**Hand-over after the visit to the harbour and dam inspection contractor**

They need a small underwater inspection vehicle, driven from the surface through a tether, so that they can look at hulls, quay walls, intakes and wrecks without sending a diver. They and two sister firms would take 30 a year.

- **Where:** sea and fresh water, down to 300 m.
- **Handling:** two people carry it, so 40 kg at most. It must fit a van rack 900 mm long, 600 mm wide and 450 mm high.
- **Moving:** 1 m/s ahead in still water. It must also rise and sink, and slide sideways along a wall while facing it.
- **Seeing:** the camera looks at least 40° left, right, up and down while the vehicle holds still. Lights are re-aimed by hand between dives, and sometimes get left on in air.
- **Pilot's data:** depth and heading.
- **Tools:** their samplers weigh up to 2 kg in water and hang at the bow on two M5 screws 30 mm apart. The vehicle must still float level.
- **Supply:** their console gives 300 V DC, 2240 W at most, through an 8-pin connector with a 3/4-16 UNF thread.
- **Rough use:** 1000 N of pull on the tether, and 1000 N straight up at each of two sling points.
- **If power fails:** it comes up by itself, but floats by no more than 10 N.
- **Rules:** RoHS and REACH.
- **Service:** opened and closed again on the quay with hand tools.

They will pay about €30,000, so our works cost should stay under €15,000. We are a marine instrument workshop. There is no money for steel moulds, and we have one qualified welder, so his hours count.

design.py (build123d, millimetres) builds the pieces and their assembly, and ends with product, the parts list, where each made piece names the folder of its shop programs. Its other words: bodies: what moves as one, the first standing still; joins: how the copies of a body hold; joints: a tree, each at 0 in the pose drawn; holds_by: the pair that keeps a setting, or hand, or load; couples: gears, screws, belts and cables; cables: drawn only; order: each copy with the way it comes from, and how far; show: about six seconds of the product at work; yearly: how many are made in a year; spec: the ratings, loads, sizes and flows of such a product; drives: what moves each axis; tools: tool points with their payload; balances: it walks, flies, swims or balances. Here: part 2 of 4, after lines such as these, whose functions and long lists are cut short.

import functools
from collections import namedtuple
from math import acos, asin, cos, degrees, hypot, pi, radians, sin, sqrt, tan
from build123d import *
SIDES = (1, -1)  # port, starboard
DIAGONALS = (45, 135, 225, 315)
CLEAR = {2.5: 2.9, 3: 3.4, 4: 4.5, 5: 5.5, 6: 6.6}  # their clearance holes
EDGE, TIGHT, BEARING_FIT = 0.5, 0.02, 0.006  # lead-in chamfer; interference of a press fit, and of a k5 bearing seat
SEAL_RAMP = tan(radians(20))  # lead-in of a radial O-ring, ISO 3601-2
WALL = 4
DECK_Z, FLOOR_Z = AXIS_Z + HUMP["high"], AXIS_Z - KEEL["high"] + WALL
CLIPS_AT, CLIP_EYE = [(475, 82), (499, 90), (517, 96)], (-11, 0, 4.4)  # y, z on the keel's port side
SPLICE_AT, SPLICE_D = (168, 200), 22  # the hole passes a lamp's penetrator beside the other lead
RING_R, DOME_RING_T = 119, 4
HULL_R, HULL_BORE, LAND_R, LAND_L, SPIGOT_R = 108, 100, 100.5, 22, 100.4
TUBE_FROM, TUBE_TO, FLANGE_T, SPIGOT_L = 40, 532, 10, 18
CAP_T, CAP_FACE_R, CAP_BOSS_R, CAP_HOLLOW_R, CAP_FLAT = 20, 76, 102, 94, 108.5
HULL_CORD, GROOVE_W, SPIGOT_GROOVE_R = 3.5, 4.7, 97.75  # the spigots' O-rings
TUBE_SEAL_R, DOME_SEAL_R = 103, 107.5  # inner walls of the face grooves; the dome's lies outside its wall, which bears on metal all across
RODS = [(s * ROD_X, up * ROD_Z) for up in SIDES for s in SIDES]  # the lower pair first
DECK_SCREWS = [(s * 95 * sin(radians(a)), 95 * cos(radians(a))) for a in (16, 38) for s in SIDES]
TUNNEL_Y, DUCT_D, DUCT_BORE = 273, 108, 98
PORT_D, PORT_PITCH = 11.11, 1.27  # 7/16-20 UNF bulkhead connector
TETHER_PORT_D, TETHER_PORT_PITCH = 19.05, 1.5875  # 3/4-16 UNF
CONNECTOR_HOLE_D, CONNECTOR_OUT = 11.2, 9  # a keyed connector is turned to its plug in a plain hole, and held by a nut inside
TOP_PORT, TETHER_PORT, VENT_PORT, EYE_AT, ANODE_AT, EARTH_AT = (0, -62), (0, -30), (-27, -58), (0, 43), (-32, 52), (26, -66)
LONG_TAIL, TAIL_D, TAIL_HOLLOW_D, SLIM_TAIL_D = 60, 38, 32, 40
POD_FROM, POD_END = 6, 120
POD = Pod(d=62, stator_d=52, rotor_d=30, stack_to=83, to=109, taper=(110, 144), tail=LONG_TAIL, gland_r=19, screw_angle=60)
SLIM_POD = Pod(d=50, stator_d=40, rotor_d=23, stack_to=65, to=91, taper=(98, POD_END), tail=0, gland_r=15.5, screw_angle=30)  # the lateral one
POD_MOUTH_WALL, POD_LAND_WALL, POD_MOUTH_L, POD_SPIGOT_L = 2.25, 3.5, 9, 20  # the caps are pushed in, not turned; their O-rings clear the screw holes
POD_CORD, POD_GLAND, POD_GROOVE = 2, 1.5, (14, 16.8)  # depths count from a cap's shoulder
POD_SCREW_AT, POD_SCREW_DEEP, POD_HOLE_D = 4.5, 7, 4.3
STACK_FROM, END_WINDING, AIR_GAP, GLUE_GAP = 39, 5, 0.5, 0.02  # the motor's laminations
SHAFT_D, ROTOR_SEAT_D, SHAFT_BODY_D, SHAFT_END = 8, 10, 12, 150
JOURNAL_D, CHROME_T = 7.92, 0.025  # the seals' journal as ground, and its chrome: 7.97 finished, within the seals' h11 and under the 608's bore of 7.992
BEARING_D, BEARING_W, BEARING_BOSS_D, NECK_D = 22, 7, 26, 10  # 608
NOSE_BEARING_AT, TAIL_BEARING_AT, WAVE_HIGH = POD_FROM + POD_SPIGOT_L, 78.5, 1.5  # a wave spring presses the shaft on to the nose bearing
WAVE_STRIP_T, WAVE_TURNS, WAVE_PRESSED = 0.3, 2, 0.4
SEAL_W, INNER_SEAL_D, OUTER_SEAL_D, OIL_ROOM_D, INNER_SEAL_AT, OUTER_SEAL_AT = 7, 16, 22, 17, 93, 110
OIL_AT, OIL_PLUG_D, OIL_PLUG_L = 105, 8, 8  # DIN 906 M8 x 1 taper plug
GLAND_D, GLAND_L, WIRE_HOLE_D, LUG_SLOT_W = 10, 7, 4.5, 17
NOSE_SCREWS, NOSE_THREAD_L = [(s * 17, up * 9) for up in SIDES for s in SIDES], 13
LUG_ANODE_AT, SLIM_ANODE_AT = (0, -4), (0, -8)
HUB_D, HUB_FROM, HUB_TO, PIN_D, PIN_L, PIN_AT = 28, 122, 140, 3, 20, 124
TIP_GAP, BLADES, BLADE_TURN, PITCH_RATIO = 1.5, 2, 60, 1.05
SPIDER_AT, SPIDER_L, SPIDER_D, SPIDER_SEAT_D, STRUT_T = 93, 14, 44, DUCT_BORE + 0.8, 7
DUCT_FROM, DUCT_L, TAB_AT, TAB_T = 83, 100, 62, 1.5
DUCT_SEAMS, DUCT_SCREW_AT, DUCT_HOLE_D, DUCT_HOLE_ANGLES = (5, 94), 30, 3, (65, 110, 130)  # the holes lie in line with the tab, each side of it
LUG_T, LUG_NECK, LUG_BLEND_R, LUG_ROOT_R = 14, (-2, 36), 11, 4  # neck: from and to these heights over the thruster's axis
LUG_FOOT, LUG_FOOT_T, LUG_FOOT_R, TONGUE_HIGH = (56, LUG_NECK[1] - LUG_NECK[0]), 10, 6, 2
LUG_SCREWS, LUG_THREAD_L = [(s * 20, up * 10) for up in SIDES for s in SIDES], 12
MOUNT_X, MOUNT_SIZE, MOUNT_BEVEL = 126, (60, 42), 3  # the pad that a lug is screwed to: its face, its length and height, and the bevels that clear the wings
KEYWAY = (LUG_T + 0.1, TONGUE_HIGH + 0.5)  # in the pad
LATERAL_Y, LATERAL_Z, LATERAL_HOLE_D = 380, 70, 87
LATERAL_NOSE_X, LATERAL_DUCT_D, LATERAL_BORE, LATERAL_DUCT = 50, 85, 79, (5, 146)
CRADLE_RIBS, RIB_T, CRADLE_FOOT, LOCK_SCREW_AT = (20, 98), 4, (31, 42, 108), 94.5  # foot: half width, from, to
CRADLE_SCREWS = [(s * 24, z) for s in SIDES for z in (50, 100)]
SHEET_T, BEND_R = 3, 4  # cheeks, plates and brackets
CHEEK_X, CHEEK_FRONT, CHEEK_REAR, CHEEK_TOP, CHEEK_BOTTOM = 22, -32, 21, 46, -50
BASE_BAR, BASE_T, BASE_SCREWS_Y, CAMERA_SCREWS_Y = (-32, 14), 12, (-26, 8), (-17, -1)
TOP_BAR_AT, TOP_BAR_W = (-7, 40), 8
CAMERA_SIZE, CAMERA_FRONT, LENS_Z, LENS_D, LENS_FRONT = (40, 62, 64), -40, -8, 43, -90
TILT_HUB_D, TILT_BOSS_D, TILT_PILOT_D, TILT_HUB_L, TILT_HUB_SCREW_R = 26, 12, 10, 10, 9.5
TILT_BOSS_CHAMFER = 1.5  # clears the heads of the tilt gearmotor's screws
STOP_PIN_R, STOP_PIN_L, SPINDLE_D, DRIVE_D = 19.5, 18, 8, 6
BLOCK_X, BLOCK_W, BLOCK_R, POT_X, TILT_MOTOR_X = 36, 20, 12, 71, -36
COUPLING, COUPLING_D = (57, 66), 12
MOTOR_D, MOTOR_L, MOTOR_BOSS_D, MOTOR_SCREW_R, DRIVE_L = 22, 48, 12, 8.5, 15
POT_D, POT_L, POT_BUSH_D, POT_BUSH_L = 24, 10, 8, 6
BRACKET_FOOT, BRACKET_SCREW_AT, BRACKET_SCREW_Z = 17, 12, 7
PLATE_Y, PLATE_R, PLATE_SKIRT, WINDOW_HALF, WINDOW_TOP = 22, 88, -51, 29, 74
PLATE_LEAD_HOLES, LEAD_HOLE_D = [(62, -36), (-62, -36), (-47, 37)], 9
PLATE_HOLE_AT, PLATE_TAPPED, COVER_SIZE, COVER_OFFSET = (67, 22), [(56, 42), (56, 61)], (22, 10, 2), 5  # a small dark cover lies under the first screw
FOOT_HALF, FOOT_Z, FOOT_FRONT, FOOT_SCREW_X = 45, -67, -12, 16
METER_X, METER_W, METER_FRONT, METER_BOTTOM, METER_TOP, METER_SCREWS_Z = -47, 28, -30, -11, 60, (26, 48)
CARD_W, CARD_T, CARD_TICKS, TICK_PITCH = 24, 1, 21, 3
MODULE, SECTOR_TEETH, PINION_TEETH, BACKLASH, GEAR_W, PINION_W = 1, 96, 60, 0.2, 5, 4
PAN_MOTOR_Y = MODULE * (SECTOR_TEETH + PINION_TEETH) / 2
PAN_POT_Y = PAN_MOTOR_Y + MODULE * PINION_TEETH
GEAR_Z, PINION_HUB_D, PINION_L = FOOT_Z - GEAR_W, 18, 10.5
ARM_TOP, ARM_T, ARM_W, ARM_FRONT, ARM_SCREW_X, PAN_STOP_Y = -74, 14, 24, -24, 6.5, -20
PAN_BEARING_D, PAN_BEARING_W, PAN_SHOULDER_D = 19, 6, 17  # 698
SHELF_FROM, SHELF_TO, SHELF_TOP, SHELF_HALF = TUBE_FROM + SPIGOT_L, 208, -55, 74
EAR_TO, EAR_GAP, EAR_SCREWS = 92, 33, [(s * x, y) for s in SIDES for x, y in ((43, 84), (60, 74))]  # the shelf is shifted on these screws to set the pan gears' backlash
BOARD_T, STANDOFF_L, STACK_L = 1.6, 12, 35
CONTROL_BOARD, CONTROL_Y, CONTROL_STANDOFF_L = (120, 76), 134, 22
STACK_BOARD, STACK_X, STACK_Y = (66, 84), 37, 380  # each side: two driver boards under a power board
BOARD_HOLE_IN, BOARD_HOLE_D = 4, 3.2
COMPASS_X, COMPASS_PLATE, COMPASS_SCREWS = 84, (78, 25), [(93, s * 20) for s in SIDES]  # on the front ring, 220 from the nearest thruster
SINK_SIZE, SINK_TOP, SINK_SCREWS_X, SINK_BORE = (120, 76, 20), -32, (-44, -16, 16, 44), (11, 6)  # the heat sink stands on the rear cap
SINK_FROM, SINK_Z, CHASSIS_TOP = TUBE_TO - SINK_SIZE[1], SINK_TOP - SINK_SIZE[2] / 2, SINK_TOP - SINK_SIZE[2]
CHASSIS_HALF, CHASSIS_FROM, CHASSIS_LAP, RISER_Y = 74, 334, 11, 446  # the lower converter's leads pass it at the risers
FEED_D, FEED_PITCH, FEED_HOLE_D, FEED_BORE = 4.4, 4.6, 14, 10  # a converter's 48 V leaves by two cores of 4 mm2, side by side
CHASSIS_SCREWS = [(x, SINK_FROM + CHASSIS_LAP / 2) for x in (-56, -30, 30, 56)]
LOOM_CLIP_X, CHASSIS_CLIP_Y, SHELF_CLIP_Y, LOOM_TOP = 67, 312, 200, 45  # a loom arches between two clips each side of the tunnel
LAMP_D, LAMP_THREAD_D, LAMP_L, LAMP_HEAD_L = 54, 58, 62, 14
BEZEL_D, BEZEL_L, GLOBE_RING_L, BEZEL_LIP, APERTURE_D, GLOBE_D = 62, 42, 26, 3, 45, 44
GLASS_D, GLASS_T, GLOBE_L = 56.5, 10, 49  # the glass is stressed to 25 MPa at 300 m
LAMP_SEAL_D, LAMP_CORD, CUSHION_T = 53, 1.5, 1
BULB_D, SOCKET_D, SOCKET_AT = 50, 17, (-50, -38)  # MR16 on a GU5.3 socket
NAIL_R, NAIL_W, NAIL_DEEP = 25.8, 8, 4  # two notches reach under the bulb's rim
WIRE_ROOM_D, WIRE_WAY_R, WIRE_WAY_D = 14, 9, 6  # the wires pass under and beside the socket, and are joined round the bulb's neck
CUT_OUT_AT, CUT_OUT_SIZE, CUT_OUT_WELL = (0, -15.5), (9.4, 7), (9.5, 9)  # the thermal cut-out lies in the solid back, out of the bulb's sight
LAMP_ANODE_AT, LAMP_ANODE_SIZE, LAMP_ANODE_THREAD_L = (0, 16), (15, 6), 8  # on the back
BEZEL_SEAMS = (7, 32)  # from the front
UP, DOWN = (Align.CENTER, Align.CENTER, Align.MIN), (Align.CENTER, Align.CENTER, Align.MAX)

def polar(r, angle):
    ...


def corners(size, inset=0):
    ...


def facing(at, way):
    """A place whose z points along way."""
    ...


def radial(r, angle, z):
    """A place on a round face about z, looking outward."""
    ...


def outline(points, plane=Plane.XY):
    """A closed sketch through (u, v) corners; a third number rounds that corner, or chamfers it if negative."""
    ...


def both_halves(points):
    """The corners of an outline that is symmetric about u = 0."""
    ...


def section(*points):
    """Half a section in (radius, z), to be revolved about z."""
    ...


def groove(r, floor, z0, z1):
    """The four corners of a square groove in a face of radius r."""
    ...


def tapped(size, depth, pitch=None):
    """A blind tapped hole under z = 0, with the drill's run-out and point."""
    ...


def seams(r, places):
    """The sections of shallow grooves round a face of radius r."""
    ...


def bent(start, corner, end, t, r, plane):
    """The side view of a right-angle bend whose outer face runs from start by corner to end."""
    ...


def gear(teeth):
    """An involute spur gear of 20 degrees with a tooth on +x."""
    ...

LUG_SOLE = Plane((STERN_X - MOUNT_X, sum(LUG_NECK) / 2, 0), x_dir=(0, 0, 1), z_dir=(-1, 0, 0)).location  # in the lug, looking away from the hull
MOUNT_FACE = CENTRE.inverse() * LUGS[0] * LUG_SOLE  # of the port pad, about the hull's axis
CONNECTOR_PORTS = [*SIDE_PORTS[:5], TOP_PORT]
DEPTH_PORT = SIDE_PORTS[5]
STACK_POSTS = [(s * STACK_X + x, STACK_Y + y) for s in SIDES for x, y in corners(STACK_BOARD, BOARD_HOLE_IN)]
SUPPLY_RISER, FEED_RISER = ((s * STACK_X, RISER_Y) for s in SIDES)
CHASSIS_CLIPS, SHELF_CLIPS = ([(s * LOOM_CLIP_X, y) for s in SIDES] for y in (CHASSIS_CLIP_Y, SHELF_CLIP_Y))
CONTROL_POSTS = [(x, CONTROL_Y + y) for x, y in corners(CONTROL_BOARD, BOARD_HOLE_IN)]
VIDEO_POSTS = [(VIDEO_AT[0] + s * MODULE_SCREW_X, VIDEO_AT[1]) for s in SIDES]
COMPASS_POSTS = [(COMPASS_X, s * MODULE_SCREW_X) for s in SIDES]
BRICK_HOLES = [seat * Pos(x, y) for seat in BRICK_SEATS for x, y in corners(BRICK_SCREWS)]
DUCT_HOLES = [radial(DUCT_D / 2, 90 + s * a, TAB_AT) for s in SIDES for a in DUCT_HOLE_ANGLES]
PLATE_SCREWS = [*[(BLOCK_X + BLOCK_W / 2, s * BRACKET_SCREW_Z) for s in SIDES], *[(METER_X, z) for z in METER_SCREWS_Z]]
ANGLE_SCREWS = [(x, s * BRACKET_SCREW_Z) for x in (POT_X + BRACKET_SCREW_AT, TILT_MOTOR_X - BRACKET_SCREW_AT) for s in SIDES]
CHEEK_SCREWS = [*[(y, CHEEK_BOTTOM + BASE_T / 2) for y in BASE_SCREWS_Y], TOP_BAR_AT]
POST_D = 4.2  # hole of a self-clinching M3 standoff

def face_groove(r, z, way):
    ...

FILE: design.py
def pad_section(spare=0):
    """A thruster pad's fore end, with spare metal on its face until it has been welded and aged."""
    (long, high), middle = MOUNT_SIZE, MOUNT_FACE.position
    with BuildSketch(Plane.XZ.offset(long / 2 - middle.Y)) as sketch:
        with Locations((MOUNT_X + spare, middle.Z)):
            Rectangle(MOUNT_X - HULL_BORE, high, align=(Align.MAX, Align.CENTER))
        chamfer(sketch.vertices().group_by(Axis.X)[-1], MOUNT_BEVEL + spare)
        Circle(HULL_R + 0.1, mode=Mode.SUBTRACT)
    return sketch.sketch.face()


def make_port_thruster_pad():
    """Welded all round to the tube. Its face, groove and threads are cut afterwards, and are masked against anodising."""
    with BuildPart() as pad:
        extrude(pad_section(), amount=MOUNT_SIZE[0], dir=(0, 1, 0))
        with Locations(MOUNT_FACE):
            Box(KEYWAY[0], 2 * MOUNT_SIZE[1], KEYWAY[1], align=DOWN, mode=Mode.SUBTRACT)
            with Locations(*LUG_SCREWS):
                add(tapped(6, LUG_THREAD_L), mode=Mode.SUBTRACT)
    return pad.part


def make_starboard_thruster_pad():
    return mirror(make_port_thruster_pad(), Plane.YZ)


def lug_outline():
    """A thruster lug seen along the thruster: the disc that takes its nose, and the neck that runs to the foot and tongue."""
    (low, high), r, end = LUG_NECK, POD.d / 2, LUG_SOLE.position.X + TONGUE_HIGH
    with BuildSketch() as sketch:
        add(outline([(0, low), (end, low), (end, high), (r, high), (0, r)]))
        Circle(r)
        fillet(sketch.vertices().sort_by_distance((r, low, 0))[0], LUG_BLEND_R)
    return sketch.face()


def make_thruster_lug():
    """Screwed to its pad, in whose groove its tongue lies, so it keeps its temper and can be changed. It bears 1200 N sideways at the duct, which puts 60 MPa into the tube beside the pad.
    The stern thruster's nose is screwed to its disc, and its lead drops into the slot. Foot and disc are masked against anodising, and bond the pod to hull and anode."""
    sole, half = LUG_SOLE.position.X, LUG_T / 2
    with BuildPart() as lug:
        extrude(lug_outline(), amount=half, both=True)
        with BuildSketch(Plane(LUG_SOLE)):
            RectangleRounded(*LUG_FOOT, LUG_FOOT_R)
            with Locations(*LUG_SCREWS):
                Circle(CLEAR[6] / 2, mode=Mode.SUBTRACT)
        extrude(amount=LUG_FOOT_T)
        root = sole - LUG_FOOT_T
        fillet([e for e in lug.edges().filter_by(Axis.Y).filter_by_position(Axis.X, root - 0.1, root + 0.1) if abs(e.center().Z) < LUG_T], LUG_ROOT_R)
        chamfer(lug.edges().filter_by(Axis.Y).group_by(Axis.X)[-1], EDGE)
        with BuildSketch():
            with Locations((0, POD.gland_r + POD.d / 2)):
                SlotCenterToCenter(POD.d, LUG_SLOT_W, rotation=90)
            with Locations(LUG_ANODE_AT):
                Circle(2.5)  # M5
            with Locations(*NOSE_SCREWS):
                Circle(CLEAR[5] / 2)
        extrude(amount=half, both=True, mode=Mode.SUBTRACT)
    return lug.part


def make_rear_cap():
    """Masked against anodising where the tube, the heat sink, the earth terminal, the anode and the rods' nuts bear."""
    spigot, inner, flange, outer = SPIGOT_R, TUBE_TO - SPIGOT_L, TUBE_TO + FLANGE_T, TUBE_TO + CAP_T
    with BuildPart() as cap:
        revolve(
            section(
                (0, TUBE_TO), (CAP_HOLLOW_R, TUBE_TO, 1), (CAP_HOLLOW_R, inner, -EDGE), (spigot, inner, -1),
                *groove(spigot, SPIGOT_GROOVE_R, TUBE_TO - 6 - GROOVE_W, TUBE_TO - 6), (spigot, TUBE_TO),
                (RING_R, TUBE_TO, -EDGE), (RING_R, flange, -EDGE), (CAP_BOSS_R, flange), (CAP_FACE_R, outer), (0, outer),
            ),
            axis=Axis.Z,
        )
        revolve(face_groove(TUBE_SEAL_R, TUBE_TO, 1), axis=Axis.Z, mode=Mode.SUBTRACT)
        for side in SIDES:  # flats let the leads pass inside the fairing
            split(bisect_by=Plane((side * CAP_FLAT, 0, 0), z_dir=(side, 0, 0)), keep=Keep.BOTTOM)
        for d, places in ((CLEAR[6], RODS), (CONNECTOR_HOLE_D, CONNECTOR_PORTS), (PORT_D, [DEPTH_PORT, VENT_PORT]), (TETHER_PORT_D, [TETHER_PORT])):
            with Locations(*[(x, y, TUBE_TO) for x, y in places]):
                Cylinder(d / 2, CAP_T, align=UP, mode=Mode.SUBTRACT)
        with Locations((*EYE_AT, outer)):
            add(tapped(8, 12), mode=Mode.SUBTRACT)
        with Locations((*ANODE_AT, outer)):
            add(tapped(5, 10), mode=Mode.SUBTRACT)
        with Locations(facing((*EARTH_AT, TUBE_TO), (0, 0, -1))):
            add(tapped(4, 9), mode=Mode.SUBTRACT)
        with Locations(*[facing((x, -SINK_Z, TUBE_TO), (0, 0, -1)) for x in SINK_SCREWS_X]):
            add(tapped(6, 12), mode=Mode.SUBTRACT)
    return cap.part


# ---------------------------------------------------------------- thrusters


def pod_screws(pod, r, face, way):
    """The places, at radius r, of the four screws that hold and clock the cap whose shoulder lies at face."""
    return [radial(r, a + s * pod.screw_angle, face + way * POD_SCREW_AT) for a in (0, 180) for s in SIDES]


def cap_spigot(pod, face, way):
    """From a cap's shoulder at face, inward: the step that takes the screws, then the seal land with its groove."""
    step, land, z = pod.d / 2 - POD_MOUTH_WALL - 0.05, pod.d / 2 - POD_LAND_WALL, lambda depth: face + way * depth
    return [
        (pod.d / 2, face, -0.3), (step, face), (step, z(POD_MOUTH_L - 0.5), -EDGE), (land - 0.03, z(POD_MOUTH_L - 0.5)),
        *groove(land - 0.03, land - POD_GLAND, *map(z, POD_GROOVE)), (land - 0.03, z(POD_SPIGOT_L), -0.7),
    ]


def thruster_housing(pod):
    """The stator is bonded against the shoulder, so that its heat goes straight to the sea. The end faces are masked against anodising."""
    r, seat = pod.d / 2, pod.stator_d / 2
    land, ramp = r - POD_LAND_WALL, (POD_LAND_WALL - POD_MOUTH_WALL) / SEAL_RAMP

    def mouth(face, way, bore):
        z = lambda depth: face + way * depth
        return [(r, face, -0.3), (r - POD_MOUTH_WALL, face, -EDGE), (r - POD_MOUTH_WALL, z(POD_MOUTH_L)), (land, z(POD_MOUTH_L + ramp)), (land, z(POD_SPIGOT_L + 0.5)), (bore, z(POD_SPIGOT_L + 0.5), -EDGE)]

    with BuildPart() as housing:
        revolve(section(*mouth(POD_FROM, 1, seat - 1), (seat - 1, STACK_FROM), (seat, STACK_FROM), *mouth(pod.to, -1, seat)[::-1]), axis=Axis.Z)
        with Locations(*pod_screws(pod, r, POD_FROM, 1), *pod_screws(pod, r, pod.to, -1)):
            Hole(POD_HOLE_D / 2, 5)
    return housing.part


def make_thruster_housing():
    return thruster_housing(POD)


def make_slim_housing():
    return thruster_housing(SLIM_POD)


def nose_cap(pod, mounting):
    """The motor's leads are joined while the cap is still out; their slack lies round the bearing's boss, away from the shaft."""
    boss, seat, end = BEARING_BOSS_D / 2, BEARING_D / 2, NOSE_BEARING_AT + BEARING_W
    with BuildPart() as cap:
        revolve(
            section(
                (0, 0), (pod.d / 2, 0, -1), *cap_spigot(pod, POD_FROM, 1), (boss, NOSE_BEARING_AT), (boss, end, -EDGE),
                (seat, end, -EDGE), (seat, NOSE_BEARING_AT), (8, NOSE_BEARING_AT), (8, NOSE_BEARING_AT - 2), (0, NOSE_BEARING_AT - 2),
            ),
            axis=Axis.Z,
        )
        with Locations(*pod_screws(pod, pod.d / 2 - POD_MOUTH_WALL, POD_FROM, 1)):
            add(tapped(4, POD_SCREW_DEEP), mode=Mode.SUBTRACT)
        for x, y in mounting:
            with Locations(facing((x, y, 0), (0, 0, -1))):
                add(tapped(5, NOSE_THREAD_L), mode=Mode.SUBTRACT)
        with Locations(facing((0, pod.gland_r, 0), (0, 0, -1))):
            add(tapped(GLAND_D, GLAND_L + 2, 1), mode=Mode.SUBTRACT)  # M10 x 1
            Hole(WIRE_HOLE_D / 2, NOSE_BEARING_AT + 1)
    return cap.part


def make_nose_cap():
    return nose_cap(POD, NOSE_SCREWS)


def make_slim_nose_cap():
    """The cradle insulates this pod from the hull, so it carries an anode of its own, on a face that is masked against anodising."""
    return nose_cap(SLIM_POD, [SLIM_ANODE_AT])


def tail_section(pod, mouth, tail_d):
    """Spigot, then the outside; inside, from the end: circlip, two seals on full shoulders with oil between them, a neck, and the bearing's seat."""
    seat, oil, neck = OUTER_SEAL_D / 2, OIL_ROOM_D / 2, NECK_D / 2
    end, outer, inner, spring = (z + pod.tail for z in (POD_END, OUTER_SEAL_AT, INNER_SEAL_AT, TAIL_BEARING_AT + BEARING_W + WAVE_HIGH))
    taper = [(pod.d / 2, pod.taper[0]), *[(tail_d / 2, pod.taper[1])] * (pod.taper[1] < end)]
    return section(
        *mouth, *cap_spigot(pod, pod.to, -1)[::-1], *taper, (tail_d / 2, end, -3),
        (seat, end, -EDGE), *groove(seat, seat + 0.5, outer + SEAL_W + 1.1, outer + SEAL_W),  # DIN 472 groove for 22 x 1
        (seat, outer), (oil, outer), (oil, inner + SEAL_W + 1.5), (INNER_SEAL_D / 2, inner + SEAL_W), (INNER_SEAL_D / 2, inner), (neck, inner), (neck, spring), (BEARING_D / 2, spring),
    )


def make_tail_cone():
    hollow, bearing = TAIL_HOLLOW_D / 2, TAIL_BEARING_AT + LONG_TAIL
    mouth = [(BEARING_D / 2, bearing - 2), (hollow, bearing - 11), (hollow, POD.to - POD_SPIGOT_L, -EDGE)]
    with BuildPart() as cone:
        revolve(tail_section(POD, mouth, TAIL_D), axis=Axis.Z)
        with Locations(*pod_screws(POD, POD.d / 2 - POD_MOUTH_WALL, POD.to, -1)):
            add(tapped(4, POD_SCREW_DEEP), mode=Mode.SUBTRACT)
        with Locations(*[radial(TAIL_D / 2, a, SPIDER_AT + LONG_TAIL) for a in DIAGONALS]):
            add(tapped(4, 6), mode=Mode.SUBTRACT)
        with Locations(radial(0, 0, OIL_AT + LONG_TAIL)):  # oil filler between the seals, M8 x 1
            Cylinder(OIL_PLUG_D / 2, TAIL_D, align=UP, mode=Mode.SUBTRACT)
    return cone.part


def make_short_tail_cone():
    """Of the lateral thruster, which must lie within the keel's width.."""
    pod = SLIM_POD
    with BuildPart() as cone:
        revolve(tail_section(pod, [(BEARING_D / 2, pod.to - POD_SPIGOT_L, -EDGE)], SLIM_TAIL_D), axis=Axis.Z)
        with Locations(*pod_screws(pod, pod.d / 2 - POD_MOUTH_WALL, pod.to, -1)):
            add(tapped(4, POD_SCREW_DEEP), mode=Mode.SUBTRACT)
        with Locations(radial(pod.d / 2, 180, LOCK_SCREW_AT)):
            add(tapped(4, 9), mode=Mode.SUBTRACT)
        with Locations(radial(0, 0, OIL_AT)):  # oil filler, M8 x 1
            Cylinder(OIL_PLUG_D / 2, pod.d, align=UP, mode=Mode.SUBTRACT)
    return cone.part


def thruster_shaft(pod):
    """The rotor is bonded against the body's shoulder, and both bearings are pressed on, before it goes in. The seals run on polished hard chrome, over which the tail bearing slides to its bare seat."""
    r, seat, body, tight = JOURNAL_D / 2, ROTOR_SEAT_D / 2 - GLUE_GAP, SHAFT_BODY_D / 2, (SHAFT_D + BEARING_FIT) / 2
    nose, bearing, hub, end = NOSE_BEARING_AT + BEARING_W, TAIL_BEARING_AT + pod.tail, HUB_TO + pod.tail, SHAFT_END + pod.tail
    with BuildPart() as shaft:
        revolve(
            section(
                (0, NOSE_BEARING_AT - 1), (tight, NOSE_BEARING_AT - 1, -EDGE), (tight, nose), (seat, nose, -0.2), (seat, pod.stack_to), (body, pod.stack_to), (body, bearing), (tight, bearing),
                (tight, bearing + BEARING_W), (r, bearing + BEARING_W), (r, hub - 4), (r - 0.7, hub - 2), (2.3, hub - 2), (2.3, hub), (3, hub), (3, end, -0.7), (0, end),
            ),
            axis=Axis.Z,
        )
        with Locations(radial(0, 0, PIN_AT + pod.tail)):
            Cylinder((PIN_D - TIGHT) / 2, 2 * SHAFT_D, mode=Mode.SUBTRACT)
    return shaft.part


def make_thruster_shaft():
    return thruster_shaft(POD)


def make_short_thruster_shaft():
    return thruster_shaft(SLIM_POD)


def make_spider():
    with BuildPart() as spider:
        with BuildSketch() as sketch:
            Circle(SPIDER_D / 2)
            for angle in DIAGONALS[:2]:
                Rectangle(DUCT_D, STRUT_T, rotation=angle)
            fillet([v for v in sketch.vertices() if hypot(v.X, v.Y) < SPIDER_D / 2 + 1 and abs(v.Y) > 1], 7)
            Circle(SPIDER_SEAT_D / 2 - 0.05, mode=Mode.INTERSECT)
            Circle(TAIL_D / 2 + 0.05, mode=Mode.SUBTRACT)
        extrude(amount=SPIDER_L / 2, both=True)
        with Locations(*[radial(0, a, 0) for a in DIAGONALS[:2]]):
            Cylinder(CLEAR[4] / 2, DUCT_D, mode=Mode.SUBTRACT)
    return spider.part


def make_stern_duct():
    r, bore, seat, shoulder = DUCT_D / 2, DUCT_BORE / 2, SPIDER_SEAT_D / 2, SPIDER_AT + SPIDER_L / 2 - DUCT_FROM
    with BuildPart() as duct:
        revolve(section((seat, 0, 2.5), (r, 0, 1.5), (r, DUCT_L, 1.5), (bore + 2.5, DUCT_L), (bore, DUCT_L - 30), (bore, shoulder), (seat, shoulder)), axis=Axis.Z)
        with Locations(*[radial(r, a, SPIDER_AT - DUCT_FROM) for a in DIAGONALS], radial(r, 90, TAB_AT)):
            Hole(CLEAR[4] / 2, 10)
        revolve(seams(r, DUCT_SEAMS), axis=Axis.Z, mode=Mode.SUBTRACT)
        with Locations(*DUCT_HOLES):
            Hole(DUCT_HOLE_D / 2, 10)
        with Locations(radial(r, 90, DUCT_SCREW_AT)):
            Hole(1.5, 10)  # M3
    return duct.part


def make_duct_tab():
    """An eye for the line that keeps the tether out of the propeller."""
    with BuildPart() as tab:
        extrude(bent((-6, 0), (16, 0), (16, 14), TAB_T, TAB_T, Plane.YZ), amount=6, both=True)
        fillet(tab.edges().filter_by(Axis.Y).group_by(Axis.Z)[-1], 5)
        fillet(tab.edges().filter_by(Axis.Z).group_by(Axis.Y)[0], 3)
        Cylinder(CLEAR[4] / 2, 2 * TAB_T, mode=Mode.SUBTRACT)
        with Locations(facing((0, 16, 9.5), (0, 1, 0))):
            Hole(2, 2 * TAB_T)
    return tab.part


def make_lateral_cradle():
    """The lateral thruster's tunnel, from the starboard opening nearly to the port one, with its foot and the ribs that hold the pod.."""
    floor, (start, end), (half, foot_from, foot_to), (rib_from, rib_to) = FLOOR_Z - LATERAL_Z, LATERAL_DUCT, CRADLE_FOOT, CRADLE_RIBS
    bore, r, seat = LATERAL_BORE / 2, LATERAL_DUCT_D / 2, SLIM_POD.d / 2 + 0.15
    rib = section((seat - 1, rib_from + 3), (bore + 1, rib_from - 10), (bore + 1, rib_to + 10), (seat - 1, rib_to))
    with BuildPart() as cradle:
        extrude(outline([(-half, foot_from, 6), (half, foot_from, 6), (half, foot_to, 6), (-half, foot_to, 6)], Plane.YZ.offset(floor)), amount=16)
        Cylinder(bore + 1, 2 * end, mode=Mode.SUBTRACT)
        revolve(section((bore, start, 1.4), (r, start, 1.4), (r, end, 1.4), (bore, end, 1.4)), axis=Axis.Z)
        for angle in range(0, 360, 90):
            extrude(Rot(0, 0, angle) * rib, amount=RIB_T / 2, both=True)
        with Locations(radial(-floor, 180, LOCK_SCREW_AT)):
            Cylinder(5, 1 - floor - seat, align=DOWN)
        Cylinder(seat, 2 * end, mode=Mode.SUBTRACT)
        with Locations(radial(-floor, 180, LOCK_SCREW_AT)):
            Hole(CLEAR[4] / 2, -floor)
        with Locations(*[facing((floor, y, z), (-1, 0, 0)) for y, z in CRADLE_SCREWS]):
            Hole(3.3 / 2, 12)
    return cradle.part


def propeller(bore, hand):
    """Two round blades of constant pitch, alike ahead and astern, on a hub that is slotted for the drive pin."""
    tip, middle = bore / 2 - TIP_GAP, (HUB_FROM + HUB_TO) / 2
    with BuildPart() as blade:
        for r, rise, t in ((8, 14, 6), (0.5 * tip, 19, 4.6), (0.8 * tip, 18, 3.2), (tip + 1, 9, 2)):
            slope = Vector(0, pi * r, hand * PITCH_RATIO * tip).normalized()
            with BuildSketch(Plane((r, 0, middle), x_dir=slope, z_dir=(1, 0, 0))):
                Ellipse(rise / abs(slope.Z) / 2, t / 2)
        loft()
        Cylinder(tip, 2 * SHAFT_END, mode=Mode.INTERSECT)
    with BuildPart() as prop:
        revolve(section((0, HUB_FROM), (HUB_D / 2, HUB_FROM, 1), (HUB_D / 2 - 2, HUB_TO, 3), (0, HUB_TO)), axis=Axis.Z)
        with PolarLocations(0, BLADES, BLADE_TURN):
            add(blade.part)
        Cylinder(SHAFT_D / 2 + 0.1, 2 * SHAFT_END, mode=Mode.SUBTRACT)
        with Locations((0, 0, PIN_AT + PIN_D / 2)):
            Box(PIN_L + 1, PIN_D + 0.2, 10, align=DOWN, mode=Mode.SUBTRACT)
    return prop.part


def make_right_hand_propeller():
    return propeller(DUCT_BORE, 1)


def make_left_hand_propeller():
    return propeller(DUCT_BORE, -1)


def make_lateral_propeller():
    return propeller(LATERAL_BORE, 1)


# ---------------------------------------------------------------- camera gimbal


def make_cheek():
    """Drawn flat: x aft, y up."""
    with BuildPart() as cheek:
        with BuildSketch():
            add(outline([(CHEEK_FRONT, CHEEK_BOTTOM, 1), (CHEEK_REAR, CHEEK_BOTTOM, 1), (CHEEK_REAR, CHEEK_TOP, 4), (CHEEK_FRONT, CHEEK_TOP, 14)]))
            Circle(TILT_PILOT_D / 2, mode=Mode.SUBTRACT)
            with Locations(*CHEEK_SCREWS):
                Circle(CLEAR[3] / 2, mode=Mode.SUBTRACT)
            with Locations(*[(0, s * TILT_HUB_SCREW_R) for s in SIDES]):
                Circle(1.5, mode=Mode.SUBTRACT)  # M3
            with Locations(*[(0, s * STOP_PIN_R) for s in SIDES]):
                Circle((PIN_D - TIGHT) / 2, mode=Mode.SUBTRACT)
        extrude(amount=SHEET_T)
    return cheek.part


def make_camera_base():
    with BuildPart() as base:
        with Locations((0, sum(BASE_BAR) / 2)):
            Box(2 * CHEEK_X, BASE_BAR[1] - BASE_BAR[0], BASE_T, align=UP)
        with Locations(*[facing((s * CHEEK_X, y, BASE_T / 2), (s, 0, 0)) for s in SIDES for y in BASE_SCREWS_Y]):
            add(tapped(3, 6), mode=Mode.SUBTRACT)
        with Locations(*[facing((0, y, 0), (0, 0, -1)) for y in CAMERA_SCREWS_Y]):
            CounterBoreHole(CLEAR[4] / 2, 4, 5)
    return base.part


def make_cheek_bar():
    with BuildPart() as bar:
        Box(2 * CHEEK_X, TOP_BAR_W, TOP_BAR_W)
        with Locations(*[facing((s * CHEEK_X, 0, 0), (s, 0, 0)) for s in SIDES]):
            add(tapped(3, 6), mode=Mode.SUBTRACT)
    return bar.part

def make_tilt_hub():
    pilot, bore = TILT_PILOT_D / 2 - 0.02, DRIVE_D / 2 + 0.01
    with BuildPart() as hub:
        revolve(section((bore, -SHEET_T), (pilot, -SHEET_T, -0.3), (pilot, 0), (TILT_HUB_D / 2, 0), (TILT_HUB_D / 2, 3, -EDGE), (TILT_BOSS_D / 2, 3), (TILT_BOSS_D / 2, TILT_HUB_L, -TILT_BOSS_CHAMFER), (bore, TILT_HUB_L, -0.3)), axis=Axis.Z)
        with Locations(*[(0, s * TILT_HUB_SCREW_R) for s in SIDES]):
            Cylinder(CLEAR[3] / 2, 10, mode=Mode.SUBTRACT)
        with Locations(radial(0, 0, TILT_HUB_L - 3.5)):
            Cylinder(1.5, 10, align=UP, mode=Mode.SUBTRACT)  # M3
    return hub.part


def make_tilt_shaft():
    """Journal of the port cheek, and coupling to the potentiometer; z to port."""
    r, (start, end) = DRIVE_D / 2, COUPLING
    with BuildPart() as shaft:
        revolve(section((0, CHEEK_X + 1), (r - 0.01, CHEEK_X + 1, -EDGE), (r - 0.01, start), (COUPLING_D / 2, start, -0.3), (COUPLING_D / 2, end, -0.3), (r + 0.01, end, -0.3), (r + 0.01, start + 1.5), (0, start + 1.5)), axis=Axis.Z)
        with Locations(radial(0, 0, end - 3.5)):
            Cylinder(1.5, 10, align=UP, mode=Mode.SUBTRACT)  # M3
    return shaft.part


def make_tilt_block():
    """Drawn lying: x aft, y up, z to port."""
    with BuildPart() as block:
        with BuildSketch():
            Circle(BLOCK_R)
            Rectangle(PLATE_Y, 2 * BLOCK_R, align=(Align.MIN, Align.CENTER))
            Circle(4, mode=Mode.SUBTRACT)
        extrude(amount=BLOCK_W)
        with Locations(*[facing((PLATE_Y, s * BRACKET_SCREW_Z, BLOCK_W / 2), (1, 0, 0)) for s in SIDES]):
            add(tapped(3, 8), mode=Mode.SUBTRACT)
    return block.part


def tilt_bracket(holes):
    """An angle whose round leg lies square to the tilt axis, on x = 0, and whose foot stands on the pan plate."""
    with BuildPart() as bracket:
        extrude(bent((0, -BLOCK_R - 1), (0, PLATE_Y), (BRACKET_FOOT, PLATE_Y), SHEET_T, BEND_R, Plane.XY), amount=BLOCK_R + 1, both=True)
        fillet(bracket.edges().filter_by(Axis.X).group_by(Axis.Y)[0], BLOCK_R)
        for y, d in holes:
            with Locations(facing((0, y, 0), (-1, 0, 0))):
                Hole(d / 2, SHEET_T + 1)
        with Locations(*[facing((BRACKET_SCREW_AT, PLATE_Y, s * BRACKET_SCREW_Z), (0, 1, 0)) for s in SIDES]):
            Hole(1.5, SHEET_T + 1)  # M3
    return bracket.part


def make_potentiometer_bracket():
    """The hole is wide, so that the potentiometer is tightened where the tilt shaft puts it."""
    return tilt_bracket([(0, POT_BUSH_D + 0.8)])


def make_tilt_motor_bracket():
    return tilt_bracket([(0, MOTOR_BOSS_D + 0.2), *[(s * MOTOR_SCREW_R, CLEAR[2.5]) for s in SIDES]])


def make_pan_plate():
    back = PLATE_Y + SHEET_T
    with BuildPart() as plate:
        extrude(bent((back, PLATE_SKIRT), (back, FOOT_Z), (FOOT_FRONT, FOOT_Z), SHEET_T, BEND_R, Plane.YZ), amount=FOOT_HALF, both=True)
        chamfer(plate.edges().filter_by(Axis.Z).group_by(Axis.Y)[0], 20)
        with BuildSketch(Plane.XZ.offset(-back)):
            Circle(PLATE_R)
            with Locations((0, PLATE_SKIRT)):
                Rectangle(3 * PLATE_R, PLATE_R, align=(Align.CENTER, Align.MAX), mode=Mode.SUBTRACT)
            with Locations(*PLATE_SCREWS, *ANGLE_SCREWS, PLATE_HOLE_AT):
                Circle(CLEAR[3] / 2, mode=Mode.SUBTRACT)
            with Locations(*PLATE_LEAD_HOLES):
                Circle(LEAD_HOLE_D / 2, mode=Mode.SUBTRACT)
            with Locations(*PLATE_TAPPED):
                Circle(1.5, mode=Mode.SUBTRACT)  # M3
        extrude(amount=SHEET_T)
        with Locations((0, PLATE_Y - BEND_R - 1.5, FOOT_Z - 1)):  # the window runs through the bend
            Box(2 * WINDOW_HALF, 20, WINDOW_TOP - FOOT_Z + 1, align=(Align.CENTER, Align.MIN, Align.MIN), mode=Mode.SUBTRACT)
        with Locations((0, 0, FOOT_Z + SHEET_T)):
            Hole(SPINDLE_D / 2 + 0.1, 10)
            with Locations(*[(s * FOOT_SCREW_X, 0) for s in SIDES]):
                Hole(CLEAR[4] / 2, 10)
    return plate.part


def make_plate_cover():
    with BuildPart() as cover:
        with BuildSketch():
            with Locations((-COVER_OFFSET, 0)):
                RectangleRounded(*COVER_SIZE[:2], 3)
            Circle(CLEAR[3] / 2, mode=Mode.SUBTRACT)
        extrude(amount=COVER_SIZE[2])
    return cover.part


def make_pan_sector():
    with BuildPart() as sector:
        extrude(gear(SECTOR_TEETH), amount=GEAR_W)
        split(bisect_by=Plane.XZ.offset(-FOOT_FRONT), keep=Keep.BOTTOM)
        Cylinder(SPINDLE_D / 2, 3 * GEAR_W, mode=Mode.SUBTRACT)
        with Locations(*[(s * FOOT_SCREW_X, 0) for s in SIDES]):
            Cylinder(2, 3 * GEAR_W, mode=Mode.SUBTRACT)  # M4
    return sector.part


def make_pan_pinion():
    with BuildPart() as pinion:
        extrude(gear(PINION_TEETH), amount=PINION_W)
        revolve(section((0, PINION_W), (PINION_HUB_D / 2, PINION_W), (PINION_HUB_D / 2, PINION_L, -0.3), (0, PINION_L)), axis=Axis.Z)
        revolve(section((0, 0), (DRIVE_D / 2 + 0.01, 0), (DRIVE_D / 2 + 0.01, PINION_L - 0.3), (DRIVE_D / 2 + 0.31, PINION_L), (0, PINION_L)), axis=Axis.Z, mode=Mode.SUBTRACT)
        with Locations(radial(0, 0, PINION_L - 3)):
            Cylinder(1.5, 10, align=UP, mode=Mode.SUBTRACT)  # M3
    return pinion.part


def make_pan_spindle():
    r, top, clip = SPINDLE_D / 2, FOOT_Z + SHEET_T, ARM_TOP - 2 * PAN_BEARING_W
    with BuildPart() as spindle:
        revolve(
            section(
                (0, clip - 2.5), (r, clip - 2.5, -EDGE), *groove(r, r - 0.2, clip - 0.9, clip), (r, ARM_TOP), (5.2, ARM_TOP), (5.2, GEAR_Z), (r + 0.02, GEAR_Z), (r + 0.02, top, -EDGE), (0, top),
            ),
            axis=Axis.Z,
        )
    return spindle.part


def make_pan_arm():
    seat = (PAN_BEARING_D - TIGHT / 2) / 2
    with BuildPart() as arm:
        extrude(outline(both_halves([(ARM_W / 2, SHELF_FROM), (ARM_W / 2, ARM_FRONT, 8)])), amount=-ARM_T)
        revolve(section((0, 0), (seat + EDGE, 0), (seat, -EDGE), (seat, -2 * PAN_BEARING_W), (PAN_SHOULDER_D / 2, -2 * PAN_BEARING_W), (PAN_SHOULDER_D / 2, -ARM_T), (0, -ARM_T)), axis=Axis.Z, mode=Mode.SUBTRACT)
        with Locations((0, PAN_STOP_Y)):
            Hole((PIN_D - TIGHT) / 2)
        with Locations(*[facing((s * ARM_SCREW_X, SHELF_FROM, -ARM_T / 2), (0, 1, 0)) for s in SIDES]):
            add(tapped(4, 10), mode=Mode.SUBTRACT)
    return arm.part


def make_shelf_bracket():
    """Hangs on the front ring, and carries the pan arm in front and the shelf on its two ears.."""
    top = SHELF_TOP - SHEET_T
    bend_foot = top - SHEET_T - BEND_R
    with BuildPart() as bracket:
        extrude(bent((SHELF_FROM, bend_foot - 0.5), (SHELF_FROM, top), (EAR_TO, top), SHEET_T, BEND_R, Plane.YZ), amount=SHELF_HALF - 2, both=True)
        fillet(bracket.edges().filter_by(Axis.Z).group_by(Axis.Y)[-1], 5)
        with BuildSketch(Plane.XZ.offset(-SHELF_FROM)):
            Circle(HULL_BORE - 0.5)
            with Locations((0, bend_foot)):
                Rectangle(2 * SHELF_HALF - 4, HULL_BORE, align=(Align.CENTER, Align.MAX), mode=Mode.INTERSECT)
            with Locations(*[(x, -y) for x, y in DECK_SCREWS]):
                Circle(CLEAR[3] / 2, mode=Mode.SUBTRACT)
            with Locations(*[(s * ARM_SCREW_X, ARM_TOP - ARM_T / 2) for s in SIDES]):
                Circle(CLEAR[4] / 2, mode=Mode.SUBTRACT)
        extrude(amount=-SHEET_T)
        with Locations((0, SHELF_FROM, ARM_TOP + 0.5)):  # the pinion reaches through between the ears
            Box(2 * EAR_GAP, 2 * EAR_TO, 30, align=UP, mode=Mode.SUBTRACT)
        with Locations(*[(x, y, top) for x, y in EAR_SCREWS]):
            Hole(CLEAR[4] / 2, SHEET_T)
    return bracket.part


def make_bow_shelf():
    """Carries the pan drive and the control board.."""
    with BuildPart() as shelf:
        with BuildSketch(Plane.XY.offset(SHELF_TOP)):
            add(outline(both_halves([(SHELF_HALF, SHELF_FROM + 6, 5), (SHELF_HALF, SHELF_TO, 5)])))
            holes = {
                MOTOR_BOSS_D + 0.2: [(0, PAN_MOTOR_Y)], CLEAR[2.5]: [(s * MOTOR_SCREW_R, PAN_MOTOR_Y) for s in SIDES], POT_BUSH_D + 0.3: [(0, PAN_POT_Y)],
                POST_D: CONTROL_POSTS + VIDEO_POSTS, CLEAR[4]: EAR_SCREWS, CLEAR[5]: SHELF_CLIPS,
            }
            for d, places in holes.items():
                with Locations(*places):
                    Circle(d / 2, mode=Mode.SUBTRACT)
        extrude(amount=-SHEET_T)
    return shelf.part


def scale_ticks():
    """Each tick of the card as (x0, x1, y): two scales, every fifth tick long."""
    return [(s * 3, s * (10 if k % 5 == 0 else 7), (k - CARD_TICKS // 2) * TICK_PITCH) for s in SIDES for k in range(CARD_TICKS)]


def make_scale_card():
    with BuildPart() as card:
        Box(CARD_W, METER_TOP - METER_BOTTOM - 2, CARD_T, align=UP)
        with BuildSketch(Plane.XY.offset(CARD_T)):
            for x0, x1, y in scale_ticks():
                with Locations(((x0 + x1) / 2, y)):
                    Rectangle(abs(x1 - x0), 0.3)
        extrude(amount=-0.3, mode=Mode.SUBTRACT)
    return card.part


# ---------------------------------------------------------------- electronics


def make_heat_sink():
    """Screwed to the rear cap on heat paste, with a converter on each face: 0.22 K/W to the sea, so 22 K at their rated loss of 100 W.."""
    with BuildPart() as sink:
        with Locations((0, (SINK_FROM + TUBE_TO) / 2, SINK_Z)):
            Box(*SINK_SIZE)
        with Locations(*[facing((x, SINK_FROM, SINK_Z), (0, -1, 0)) for x in SINK_SCREWS_X]):
            CounterBoreHole(CLEAR[6] / 2, SINK_BORE[0] / 2, SINK_BORE[1])
        with Locations(*BRICK_HOLES):
            add(tapped(3, 6), mode=Mode.SUBTRACT)
        with Locations(*[facing((x, y, CHASSIS_TOP), (0, 0, -1)) for x, y in CHASSIS_SCREWS]):
            add(tapped(4, 9), mode=Mode.SUBTRACT)
    return sink.part


def make_chassis():
    """Carries the two stacks of boards, and slides out with the rear cap."""
    ear, tip = 2 * LOOM_CLIP_X - CHASSIS_HALF, CHASSIS_CLIP_Y - 7
    with BuildPart() as chassis:
        with BuildSketch(Plane.XY.offset(CHASSIS_TOP)):
            add(outline(both_halves([(ear, CHASSIS_FROM, 5), (ear, tip, 4), (CHASSIS_HALF, tip, 4), (CHASSIS_HALF, SINK_FROM + CHASSIS_LAP, 4)])))
            for d, places in ((POST_D, STACK_POSTS), (LEAD_HOLE_D, [SUPPLY_RISER]), (FEED_HOLE_D, [FEED_RISER]), (CLEAR[4], CHASSIS_SCREWS), (CLEAR[5], CHASSIS_CLIPS)):
                with Locations(*places):
                    Circle(d / 2, mode=Mode.SUBTRACT)
        extrude(amount=-SHEET_T)
    return chassis.part


def make_compass_plate():
    inner, half = COMPASS_PLATE
    with BuildPart() as plate:
        with BuildSketch():
            add(outline([(inner, -half, 4), (HULL_R, -half), (HULL_R, half), (inner, half, 4)]))
            Circle(HULL_BORE - 0.5, mode=Mode.INTERSECT)
            for d, places in ((POST_D, COMPASS_POSTS), (CLEAR[3], COMPASS_SCREWS)):
                with Locations(*places):
                    Circle(d / 2, mode=Mode.SUBTRACT)
        extrude(amount=SHEET_T)
    return plate.part


def bare_board(size):
    with BuildPart() as board:
        with BuildSketch():
            Rectangle(*size)
            with Locations(*corners(size, BOARD_HOLE_IN)):
                Circle(BOARD_HOLE_D / 2, mode=Mode.SUBTRACT)
        extrude(amount=BOARD_T)
    return board.part


def make_control_board():
    return bare_board(CONTROL_BOARD)


def make_driver_board():
    return bare_board(STACK_BOARD)


def make_power_board():
    return bare_board(STACK_BOARD)


# ---------------------------------------------------------------- lamps


def nail_notches():
    with BuildSketch() as sketch:
        with Locations(*[(0, s * (NAIL_R - NAIL_W / 2)) for s in SIDES]):
            RectangleRounded(NAIL_W, NAIL_W, 2)
    return sketch.sketch


def make_lamp_body():
    """Its plastic arm insulates it from the hull, so it carries an anode of its own. The anode's seat, the threads and the cut-out's well are masked against anodising."""
    r, thread, step, (socket_floor, socket_top) = LAMP_D / 2, LAMP_THREAD_D / 2, -0.75 * LAMP_CORD, SOCKET_AT
    with BuildPart() as body:
        revolve(
            section(
                (GLAND_D / 2, -LAMP_L), (r, -LAMP_L, -3), (r, -LAMP_HEAD_L), (thread, -LAMP_HEAD_L, -0.7), (thread, step, -0.6), (LAMP_SEAL_D / 2, step), (LAMP_SEAL_D / 2, 0),
                (BULB_D / 2 + 0.2, 0), (BULB_D / 2 + 0.2, -2.1), (BULB_D / 2 - 1, -2.1), (BULB_D / 2 - 1, -12), (r - 5, -16), (r - 5, socket_top),
                (SOCKET_D / 2 + 0.05, socket_top, -EDGE), (SOCKET_D / 2 + 0.05, socket_floor), (WIRE_ROOM_D / 2, socket_floor), (WIRE_ROOM_D / 2, GLAND_L - LAMP_L), (GLAND_D / 2, GLAND_L - LAMP_L),
            ),
            axis=Axis.Z,
        )
        with Locations(*[(s * WIRE_WAY_R, 0, GLAND_L - LAMP_L) for s in SIDES]):
            Cylinder(WIRE_WAY_D / 2, LAMP_L, align=UP, mode=Mode.SUBTRACT)
        extrude(nail_notches(), amount=-NAIL_DEEP, mode=Mode.SUBTRACT)
        with Locations((*CUT_OUT_AT, socket_top)):
            Hole(CUT_OUT_WELL[0] / 2, CUT_OUT_WELL[1])
        with Locations(facing((*LAMP_ANODE_AT, -LAMP_L), (0, 0, -1))):
            add(tapped(4, LAMP_ANODE_THREAD_L), mode=Mode.SUBTRACT)
    return body.part


def lamp_ring(length, aperture, grooves=()):
    r, thread, lip, front = BEZEL_D / 2, LAMP_THREAD_D / 2, GLASS_T + 0.85 * CUSHION_T, GLASS_T + BEZEL_LIP
    with BuildPart() as ring:
        revolve(
            section(
                (aperture / 2, lip), (aperture / 2, front, -1.5), (r, front, -2), (r, front - length, -EDGE), (thread + 0.3, front - length),
                (thread + 0.3, -10.5), (thread, -10), *groove(thread, thread + 0.2, -1, 1.5)[:3], (thread - 0.54, 1.5), (thread - 0.54, lip),
            ),
            axis=Axis.Z,
        )
        for seam in seams(r, [front - at for at in grooves]):
            revolve(seam, axis=Axis.Z, mode=Mode.SUBTRACT)
    return ring.part


def make_lamp_bezel():
    return lamp_ring(BEZEL_L, APERTURE_D, BEZEL_SEAMS)


def make_globe_ring():
    return lamp_ring(GLOBE_RING_L, GLOBE_D + 1.5)


# ---------------------------------------------------------------- bought parts

CAP_HEAD = {2.5: (4.5, 2), 3: (5.5, 2.5), 4: (7, 3), 5: (8.5, 4), 6: (10, 5)}  # diameter, socket
PAN_HEAD = {2.5: (5, 2.1), 3: (5.6, 2.4), 4: (8, 3.1), 4.2: (8, 3.1), 5: (9.5, 3.7)}  # diameter, height
SLOTTED_HEAD = {5: (9.5, 3)}  # diameter, height
NUT = {4: (7, 3.2, 5), 5: (8, 4.7, 6.2), 6: (10, 5.2, 7), 10: (16, 8.4, 10)}  # across flats, height, height with insert
WASHER = {4: (4.3, 9, 0.8), 5: (5.3, 10, 1), 6: (6.4, 12, 1.6)}  # bore, outside, thickness
LARGE_WASHER, SPRING_WASHER = (6.4, 18, 1.6), {4: (4.1, 7.6, 0.9), 6: (6.1, 11.8, 1.6)}
TERMINAL_T, TERMINAL_END = 1.6, (14, 0, 2.1)


def hexagon(flats, plane=Plane.XY):
    with BuildSketch() as sketch:
        RegularPolygon(flats / 2, 6, major_radius=False)
    return plane * sketch.face()


def turned(*points):
    with BuildPart() as part:
        revolve(section(*points), axis=Axis.Z)
    return part.part


def shank(d, length):
    return [(0, -length), (d / 2, -length, -0.12 * d)]


def make_cap_screw(d, length):
    head, socket = CAP_HEAD[d]
    with BuildPart() as screw:
        revolve(section(*shank(d, length), (d / 2, 0), (head / 2, 0), (head / 2, d, -0.1 * d), (0, d)), axis=Axis.Z)
        extrude(hexagon(socket, Plane.XY.offset(d)), amount=-0.55 * d, mode=Mode.SUBTRACT)
    return screw.part


def make_pan_screw(d, length):
    head, high = PAN_HEAD[d]
    with BuildPart() as screw:
        revolve(section(*shank(d, length), (d / 2, 0), (head / 2, 0), (head / 2, high, 0.55 * high), (0, high)), axis=Axis.Z)
        with Locations((0, 0, high), Pos(0, 0, high) * Rot(0, 0, 90)):
            Box(0.5 * head, 0.22 * d, high, mode=Mode.SUBTRACT)
    return screw.part


def make_button_screw():
    with BuildPart() as screw:
        revolve(section(*shank(4, 8), (2, 0), (3.8, 0), (3.8, 0.35), (3.4, 0.95), (2.6, 1.7), (1.55, 2.2), (0, 2.2)), axis=Axis.Z)
        extrude(hexagon(2.5, Plane.XY.offset(2.2)), amount=-1.5, mode=Mode.SUBTRACT)
    return screw.part


def make_hex_bolt(length):
    with BuildPart() as bolt:
        revolve(section(*shank(6, length), (3, 0), (0, 0)), axis=Axis.Z)
        extrude(hexagon(NUT[6][0]), amount=4)
    return bolt.part


def make_slotted_screw(d, length):
    head, high = SLOTTED_HEAD[d]
    with BuildPart() as screw:
        revolve(section(*shank(d, length), (d / 2, 0), (head / 2, 0), (head / 2, high, 0.6 * high), (0, high)), axis=Axis.Z)
        with Locations((0, 0, high)):
            Box(head, 0.24 * d, 0.9 * high, mode=Mode.SUBTRACT)
    return screw.part


def make_countersunk_screw(d, length):
    with BuildPart() as screw:
        revolve(section(*shank(d, length), (d / 2, -0.62 * d), (1.12 * d, 0), (0, 0)), axis=Axis.Z)
        extrude(hexagon(CAP_HEAD[d - 1][1]), amount=-0.44 * d, mode=Mode.SUBTRACT)
    return screw.part


def make_set_screw(d, length):
    with BuildPart() as screw:
        revolve(section(*shank(d, length), (d / 2, 0), (0, 0)), axis=Axis.Z)
        extrude(hexagon(d / 2), amount=-0.39 * length, mode=Mode.SUBTRACT)
    return screw.part


def make_oil_plug():
    """Its thread tapers 1:16 and seals, with sealant, in the port."""
    r, taper = OIL_PLUG_D / 2, OIL_PLUG_L / 64
    with BuildPart() as plug:
        revolve(section((0, -OIL_PLUG_L), (r - taper, -OIL_PLUG_L, -0.6), (r, -OIL_PLUG_L / 2), (r, 0, -0.6), (0, 0)), axis=Axis.Z)
        extrude(hexagon(4), amount=-4, mode=Mode.SUBTRACT)
    return plug.part


def make_nut(d, insert=False):
    flats, high, top = NUT[d]
    with BuildPart() as nut:
        extrude(hexagon(flats), amount=high)
        revolve(section((0, 0), (flats / 2, 0), (0.6 * flats, 0.08 * flats), (0.6 * flats, high - 0.08 * flats), (flats / 2, high), (0, high)), axis=Axis.Z, mode=Mode.INTERSECT)
        if insert:
            revolve(section((0, high), (0.47 * flats, high), (0.4 * flats, top), (0, top)), axis=Axis.Z)
        Cylinder(d / 2, 3 * top, mode=Mode.SUBTRACT)
    return nut.part


def make_ring(bore, outside, high):
    """A washer, bearing ring, standoff or sleeve on z = 0."""
    return turned((bore / 2, 0), (outside / 2, 0), (outside / 2, high), (bore / 2, high))


def make_pin(d, length):
    return turned((0, 0), (d / 2, 0, -0.3), (d / 2, length, -0.3), (0, length))


def make_tie_rod(length):
    return turned(*shank(6, length), (3, 0), (0, 0))


def make_o_ring(bore, cord):
    with BuildPart() as ring:
        Torus((bore + cord) / 2, cord / 2)
    return ring.part


def make_shaft_seal(outside):
    r, o = JOURNAL_D / 2, outside / 2
    return turned((r + 1.5, 0), (o, 0, -EDGE), (o, SEAL_W, -EDGE), (o - 1.2, SEAL_W), (o - 1.2, 2), (r + 2.2, 2), (r + 2.4, 6.5), (r + 1.6, 6.6), (r, 5), (r + 1.4, 2))


def make_bore_circlip():
    with BuildPart() as ring:
        with BuildSketch():
            Circle(11.5)
            with Locations((0, -0.5)):
                Circle(9.5, mode=Mode.SUBTRACT)
            with Locations((-4.3, -8.2), (4.3, -8.2)):
                Circle(2)
                Circle(1, mode=Mode.SUBTRACT)
            Rectangle(5.1, 24, align=(Align.CENTER, Align.MAX), mode=Mode.SUBTRACT)
        extrude(amount=1)
    return ring.part


def make_shaft_circlip():
    with BuildPart() as ring:
        with BuildSketch():
            with Locations((0, 0.3)):
                Circle(5)
            with Locations((-2.1, -5), (2.1, -5)):
                Circle(1.5)
                Circle(0.6, mode=Mode.SUBTRACT)
            Circle(3.8, mode=Mode.SUBTRACT)
            Rectangle(1.8, 10, align=(Align.CENTER, Align.MAX), mode=Mode.SUBTRACT)
        extrude(amount=0.8)
    return ring.part


def make_stator(pod):
    """The laminations, with an end winding on each side."""
    r, bore = pod.stator_d / 2 - GLUE_GAP, pod.rotor_d / 2 + AIR_GAP
    end = lambda z, way: [(bore, z), (bore + 1, z), (bore + 1, z + way * END_WINDING, 1), (r - 2, z + way * END_WINDING, 1), (r - 2, z), (r, z, -0.2)]
    return turned(*end(STACK_FROM, -1), *end(pod.stack_to, 1)[::-1])


def make_rotor(pod):
    """The magnets on their steel hub, in a sleeve."""
    return turned((ROTOR_SEAT_D / 2, STACK_FROM), (pod.rotor_d / 2, STACK_FROM, -EDGE), (pod.rotor_d / 2, pod.stack_to, -EDGE), (ROTOR_SEAT_D / 2, pod.stack_to))


def make_wave_spring():
    """Nested turns with three waves, drawn at their free height, into the bearing and the shoulder that they press on."""
    t = WAVE_TURNS * WAVE_STRIP_T
    wave = (WAVE_HIGH + WAVE_PRESSED - t) / 2
    rims = [Edge.make_spline([(*polar(d / 2, a), wave * (1 + cos(radians(3 * a))) - WAVE_PRESSED / 2) for a in range(0, 360, 10)], periodic=True) for d in (16.3, BEARING_D - 0.4)]
    with BuildPart() as spring:
        extrude(Face.make_surface_from_curves(*rims), amount=t, dir=(0, 0, 1))
    return spring.part


def make_penetrator():
    with BuildPart() as gland:
        revolve(section(*shank(GLAND_D, GLAND_L), (GLAND_D / 2, 0), (6.5, 0), (6.5, 12), (4.5, 20), (0, 20)), axis=Axis.Z)
        extrude(hexagon(14), amount=6)
    return gland.part


def make_elbow_penetrator():
    with BuildPart() as gland:
        revolve(section(*shank(GLAND_D, GLAND_L), (GLAND_D / 2, 0), (6.5, 0), (6.5, 17, 3), (0, 17)), axis=Axis.Z)
        extrude(hexagon(14), amount=4)
        with Locations(facing((0, 0, 10), (0, 1, 0))):
            Cone(5.5, 4.5, 22, align=UP)
    return gland.part


def bulkhead(d, flats, *top, length=CAP_T - 1):
    """A fitting that passes the rear cap on an O-ring of its own."""
    with BuildPart() as fitting:
        revolve(section(*shank(d, length), (d / 2, 0), (flats / 2 - 1, 0), (flats / 2 - 1, 6), *top), axis=Axis.Z)
        extrude(hexagon(flats), amount=6)
    return fitting.part


def make_bulkhead_connector():
    return bulkhead(PORT_D, 19, (7.5, 6), (7.5, 18, -1), (0, 18), length=CAP_T + CONNECTOR_OUT)


def make_tether_connector():
    return bulkhead(TETHER_PORT_D, 27, (12.5, 6), (12.5, 26, -1), (0, 26))


def make_depth_transducer():
    return bulkhead(PORT_D, 19, (8.5, 20, -1), (2, 20), (2, 16), (0, 16))


def make_vacuum_plug():
    return bulkhead(PORT_D, 17, (5, 6), (5, 14, -1), (0, 14))


def make_cable_plug():
    """Right-angle plug; its lead leaves along x."""
    with BuildPart() as plug:
        revolve(section((7.3, 7), (10.5, 7), (10.5, 33, 4), (0, 33), (0, 18), (7.3, 18)), axis=Axis.Z)
        with Locations(facing((0, 0, 26), (1, 0, 0))):
            Cone(6.5, 4.5, 22, align=UP)
    return plug.part


def make_eye_bolt():
    """Its eye swivels on the bolt's flange, toward the pull."""
    with BuildPart() as bolt:
        revolve(section(*shank(8, 10), (4, 0), (11, 0), *groove(11, 10, 2, 2.6), (11, 9, -1), (0, 9)), axis=Axis.Z)
        with Locations(Pos(0, 0, 18) * Rot(0, 90, 0)):
            Torus(14, 4)
    return bolt.part


def make_disc(bore, d=26, high=10):
    return turned((bore / 2, 0), (d / 2, 0), (d / 2, high, high / 5), (bore / 2, high))


def make_cable_clip():
    with BuildPart() as clip:
        with Locations((-2.5, 0)):
            Box(17, 10, 2.4, align=UP)
        with Locations(facing(CLIP_EYE, (0, 1, 0))):
            Cylinder(4.4, 10)
            Cylinder(3.2, 10, mode=Mode.SUBTRACT)
        Cylinder(CLEAR[5] / 2, 6, mode=Mode.SUBTRACT)
    return clip.part


def make_lead_splice():
    """Moulded junction of two lamp leads, which snaps into the wing like a grommet."""
    r = SPLICE_D / 2
    return turned((0, -WALL - 10), (9, -WALL - 10, 3), (r + 3, -WALL), (r, -WALL), (r, 0), (r + 2, 0), (7, 3), (7, 12, 3), (0, 12))


def make_grommet(hole, bore, lip=1.5):
    r = hole / 2
    return turned((bore / 2, -1.5), (r + lip, -1.5, 0.7), *groove(r + lip, r, 0, SHEET_T), (r + lip, SHEET_T + 1.5, 0.7), (bore / 2, SHEET_T + 1.5))


def make_ring_terminal():
    """Its lead leaves along x."""
    with BuildPart() as terminal:
        with BuildSketch():
            Circle(4)
            Rectangle(8, 3, align=(Align.MIN, Align.CENTER))
            Circle(4.3 / 2, mode=Mode.SUBTRACT)
        extrude(amount=TERMINAL_T)
        with Locations(facing((6, 0, TERMINAL_END[2]), (1, 0, 0))):
            Cylinder(TERMINAL_END[2], TERMINAL_END[0] - 6, align=UP)
    return terminal.part


def make_camera():
    with BuildPart() as camera:
        with Locations((0, CAMERA_FRONT + CAMERA_SIZE[1] / 2, CHEEK_BOTTOM + BASE_T)):
            Box(*CAMERA_SIZE, align=UP)
        fillet(camera.edges().filter_by(Axis.Y), 3)
        with Locations(facing((0, CAMERA_FRONT, LENS_Z), (0, -1, 0))):
            Cylinder(19, 8, align=UP)
            with Locations((0, 0, 8)):
                Cylinder(25.4 / 2, 6, align=DOWN, mode=Mode.SUBTRACT)  # C mount, 1 inch x 32
        with Locations(*[(0, y, CHEEK_BOTTOM + BASE_T) for y in CAMERA_SCREWS_Y]):
            Cylinder(2, 8, align=UP, mode=Mode.SUBTRACT)
    return camera.part


def make_lens():
    r, long = LENS_D / 2, CAMERA_FRONT - 8 - LENS_FRONT
    with BuildPart() as lens:
        revolve(
            section((0, -4), (25.4 / 2, -4), (25.4 / 2, 0), (r - 3, 0), (r - 3, 4), (r, 4), *groove(r, r - 1, 17, 19), *groove(r, r - 1, 28, 29), (r, long, -EDGE), (r - 2, long), (r - 2, long - 9), (0, long - 9)),
            axis=Axis.Z,
        )
        with Locations((0, 0, 5)), PolarLocations(r, 30):  # ribs of the focus ring
            Box(1.2, 1.6, 11, align=UP, mode=Mode.SUBTRACT)
    return lens.part


def make_lens_glass():
    with BuildPart() as glass:
        with BuildSketch(Plane.XZ):
            with BuildLine():
                Polyline((0, 4), (0, 0), (LENS_D / 2 - 2, 0), (LENS_D / 2 - 2, 1))
                TangentArc((0, 4), (LENS_D / 2 - 2, 1), tangent=(1, 0))
            make_face()
        revolve(axis=Axis.Z)
    return glass.part
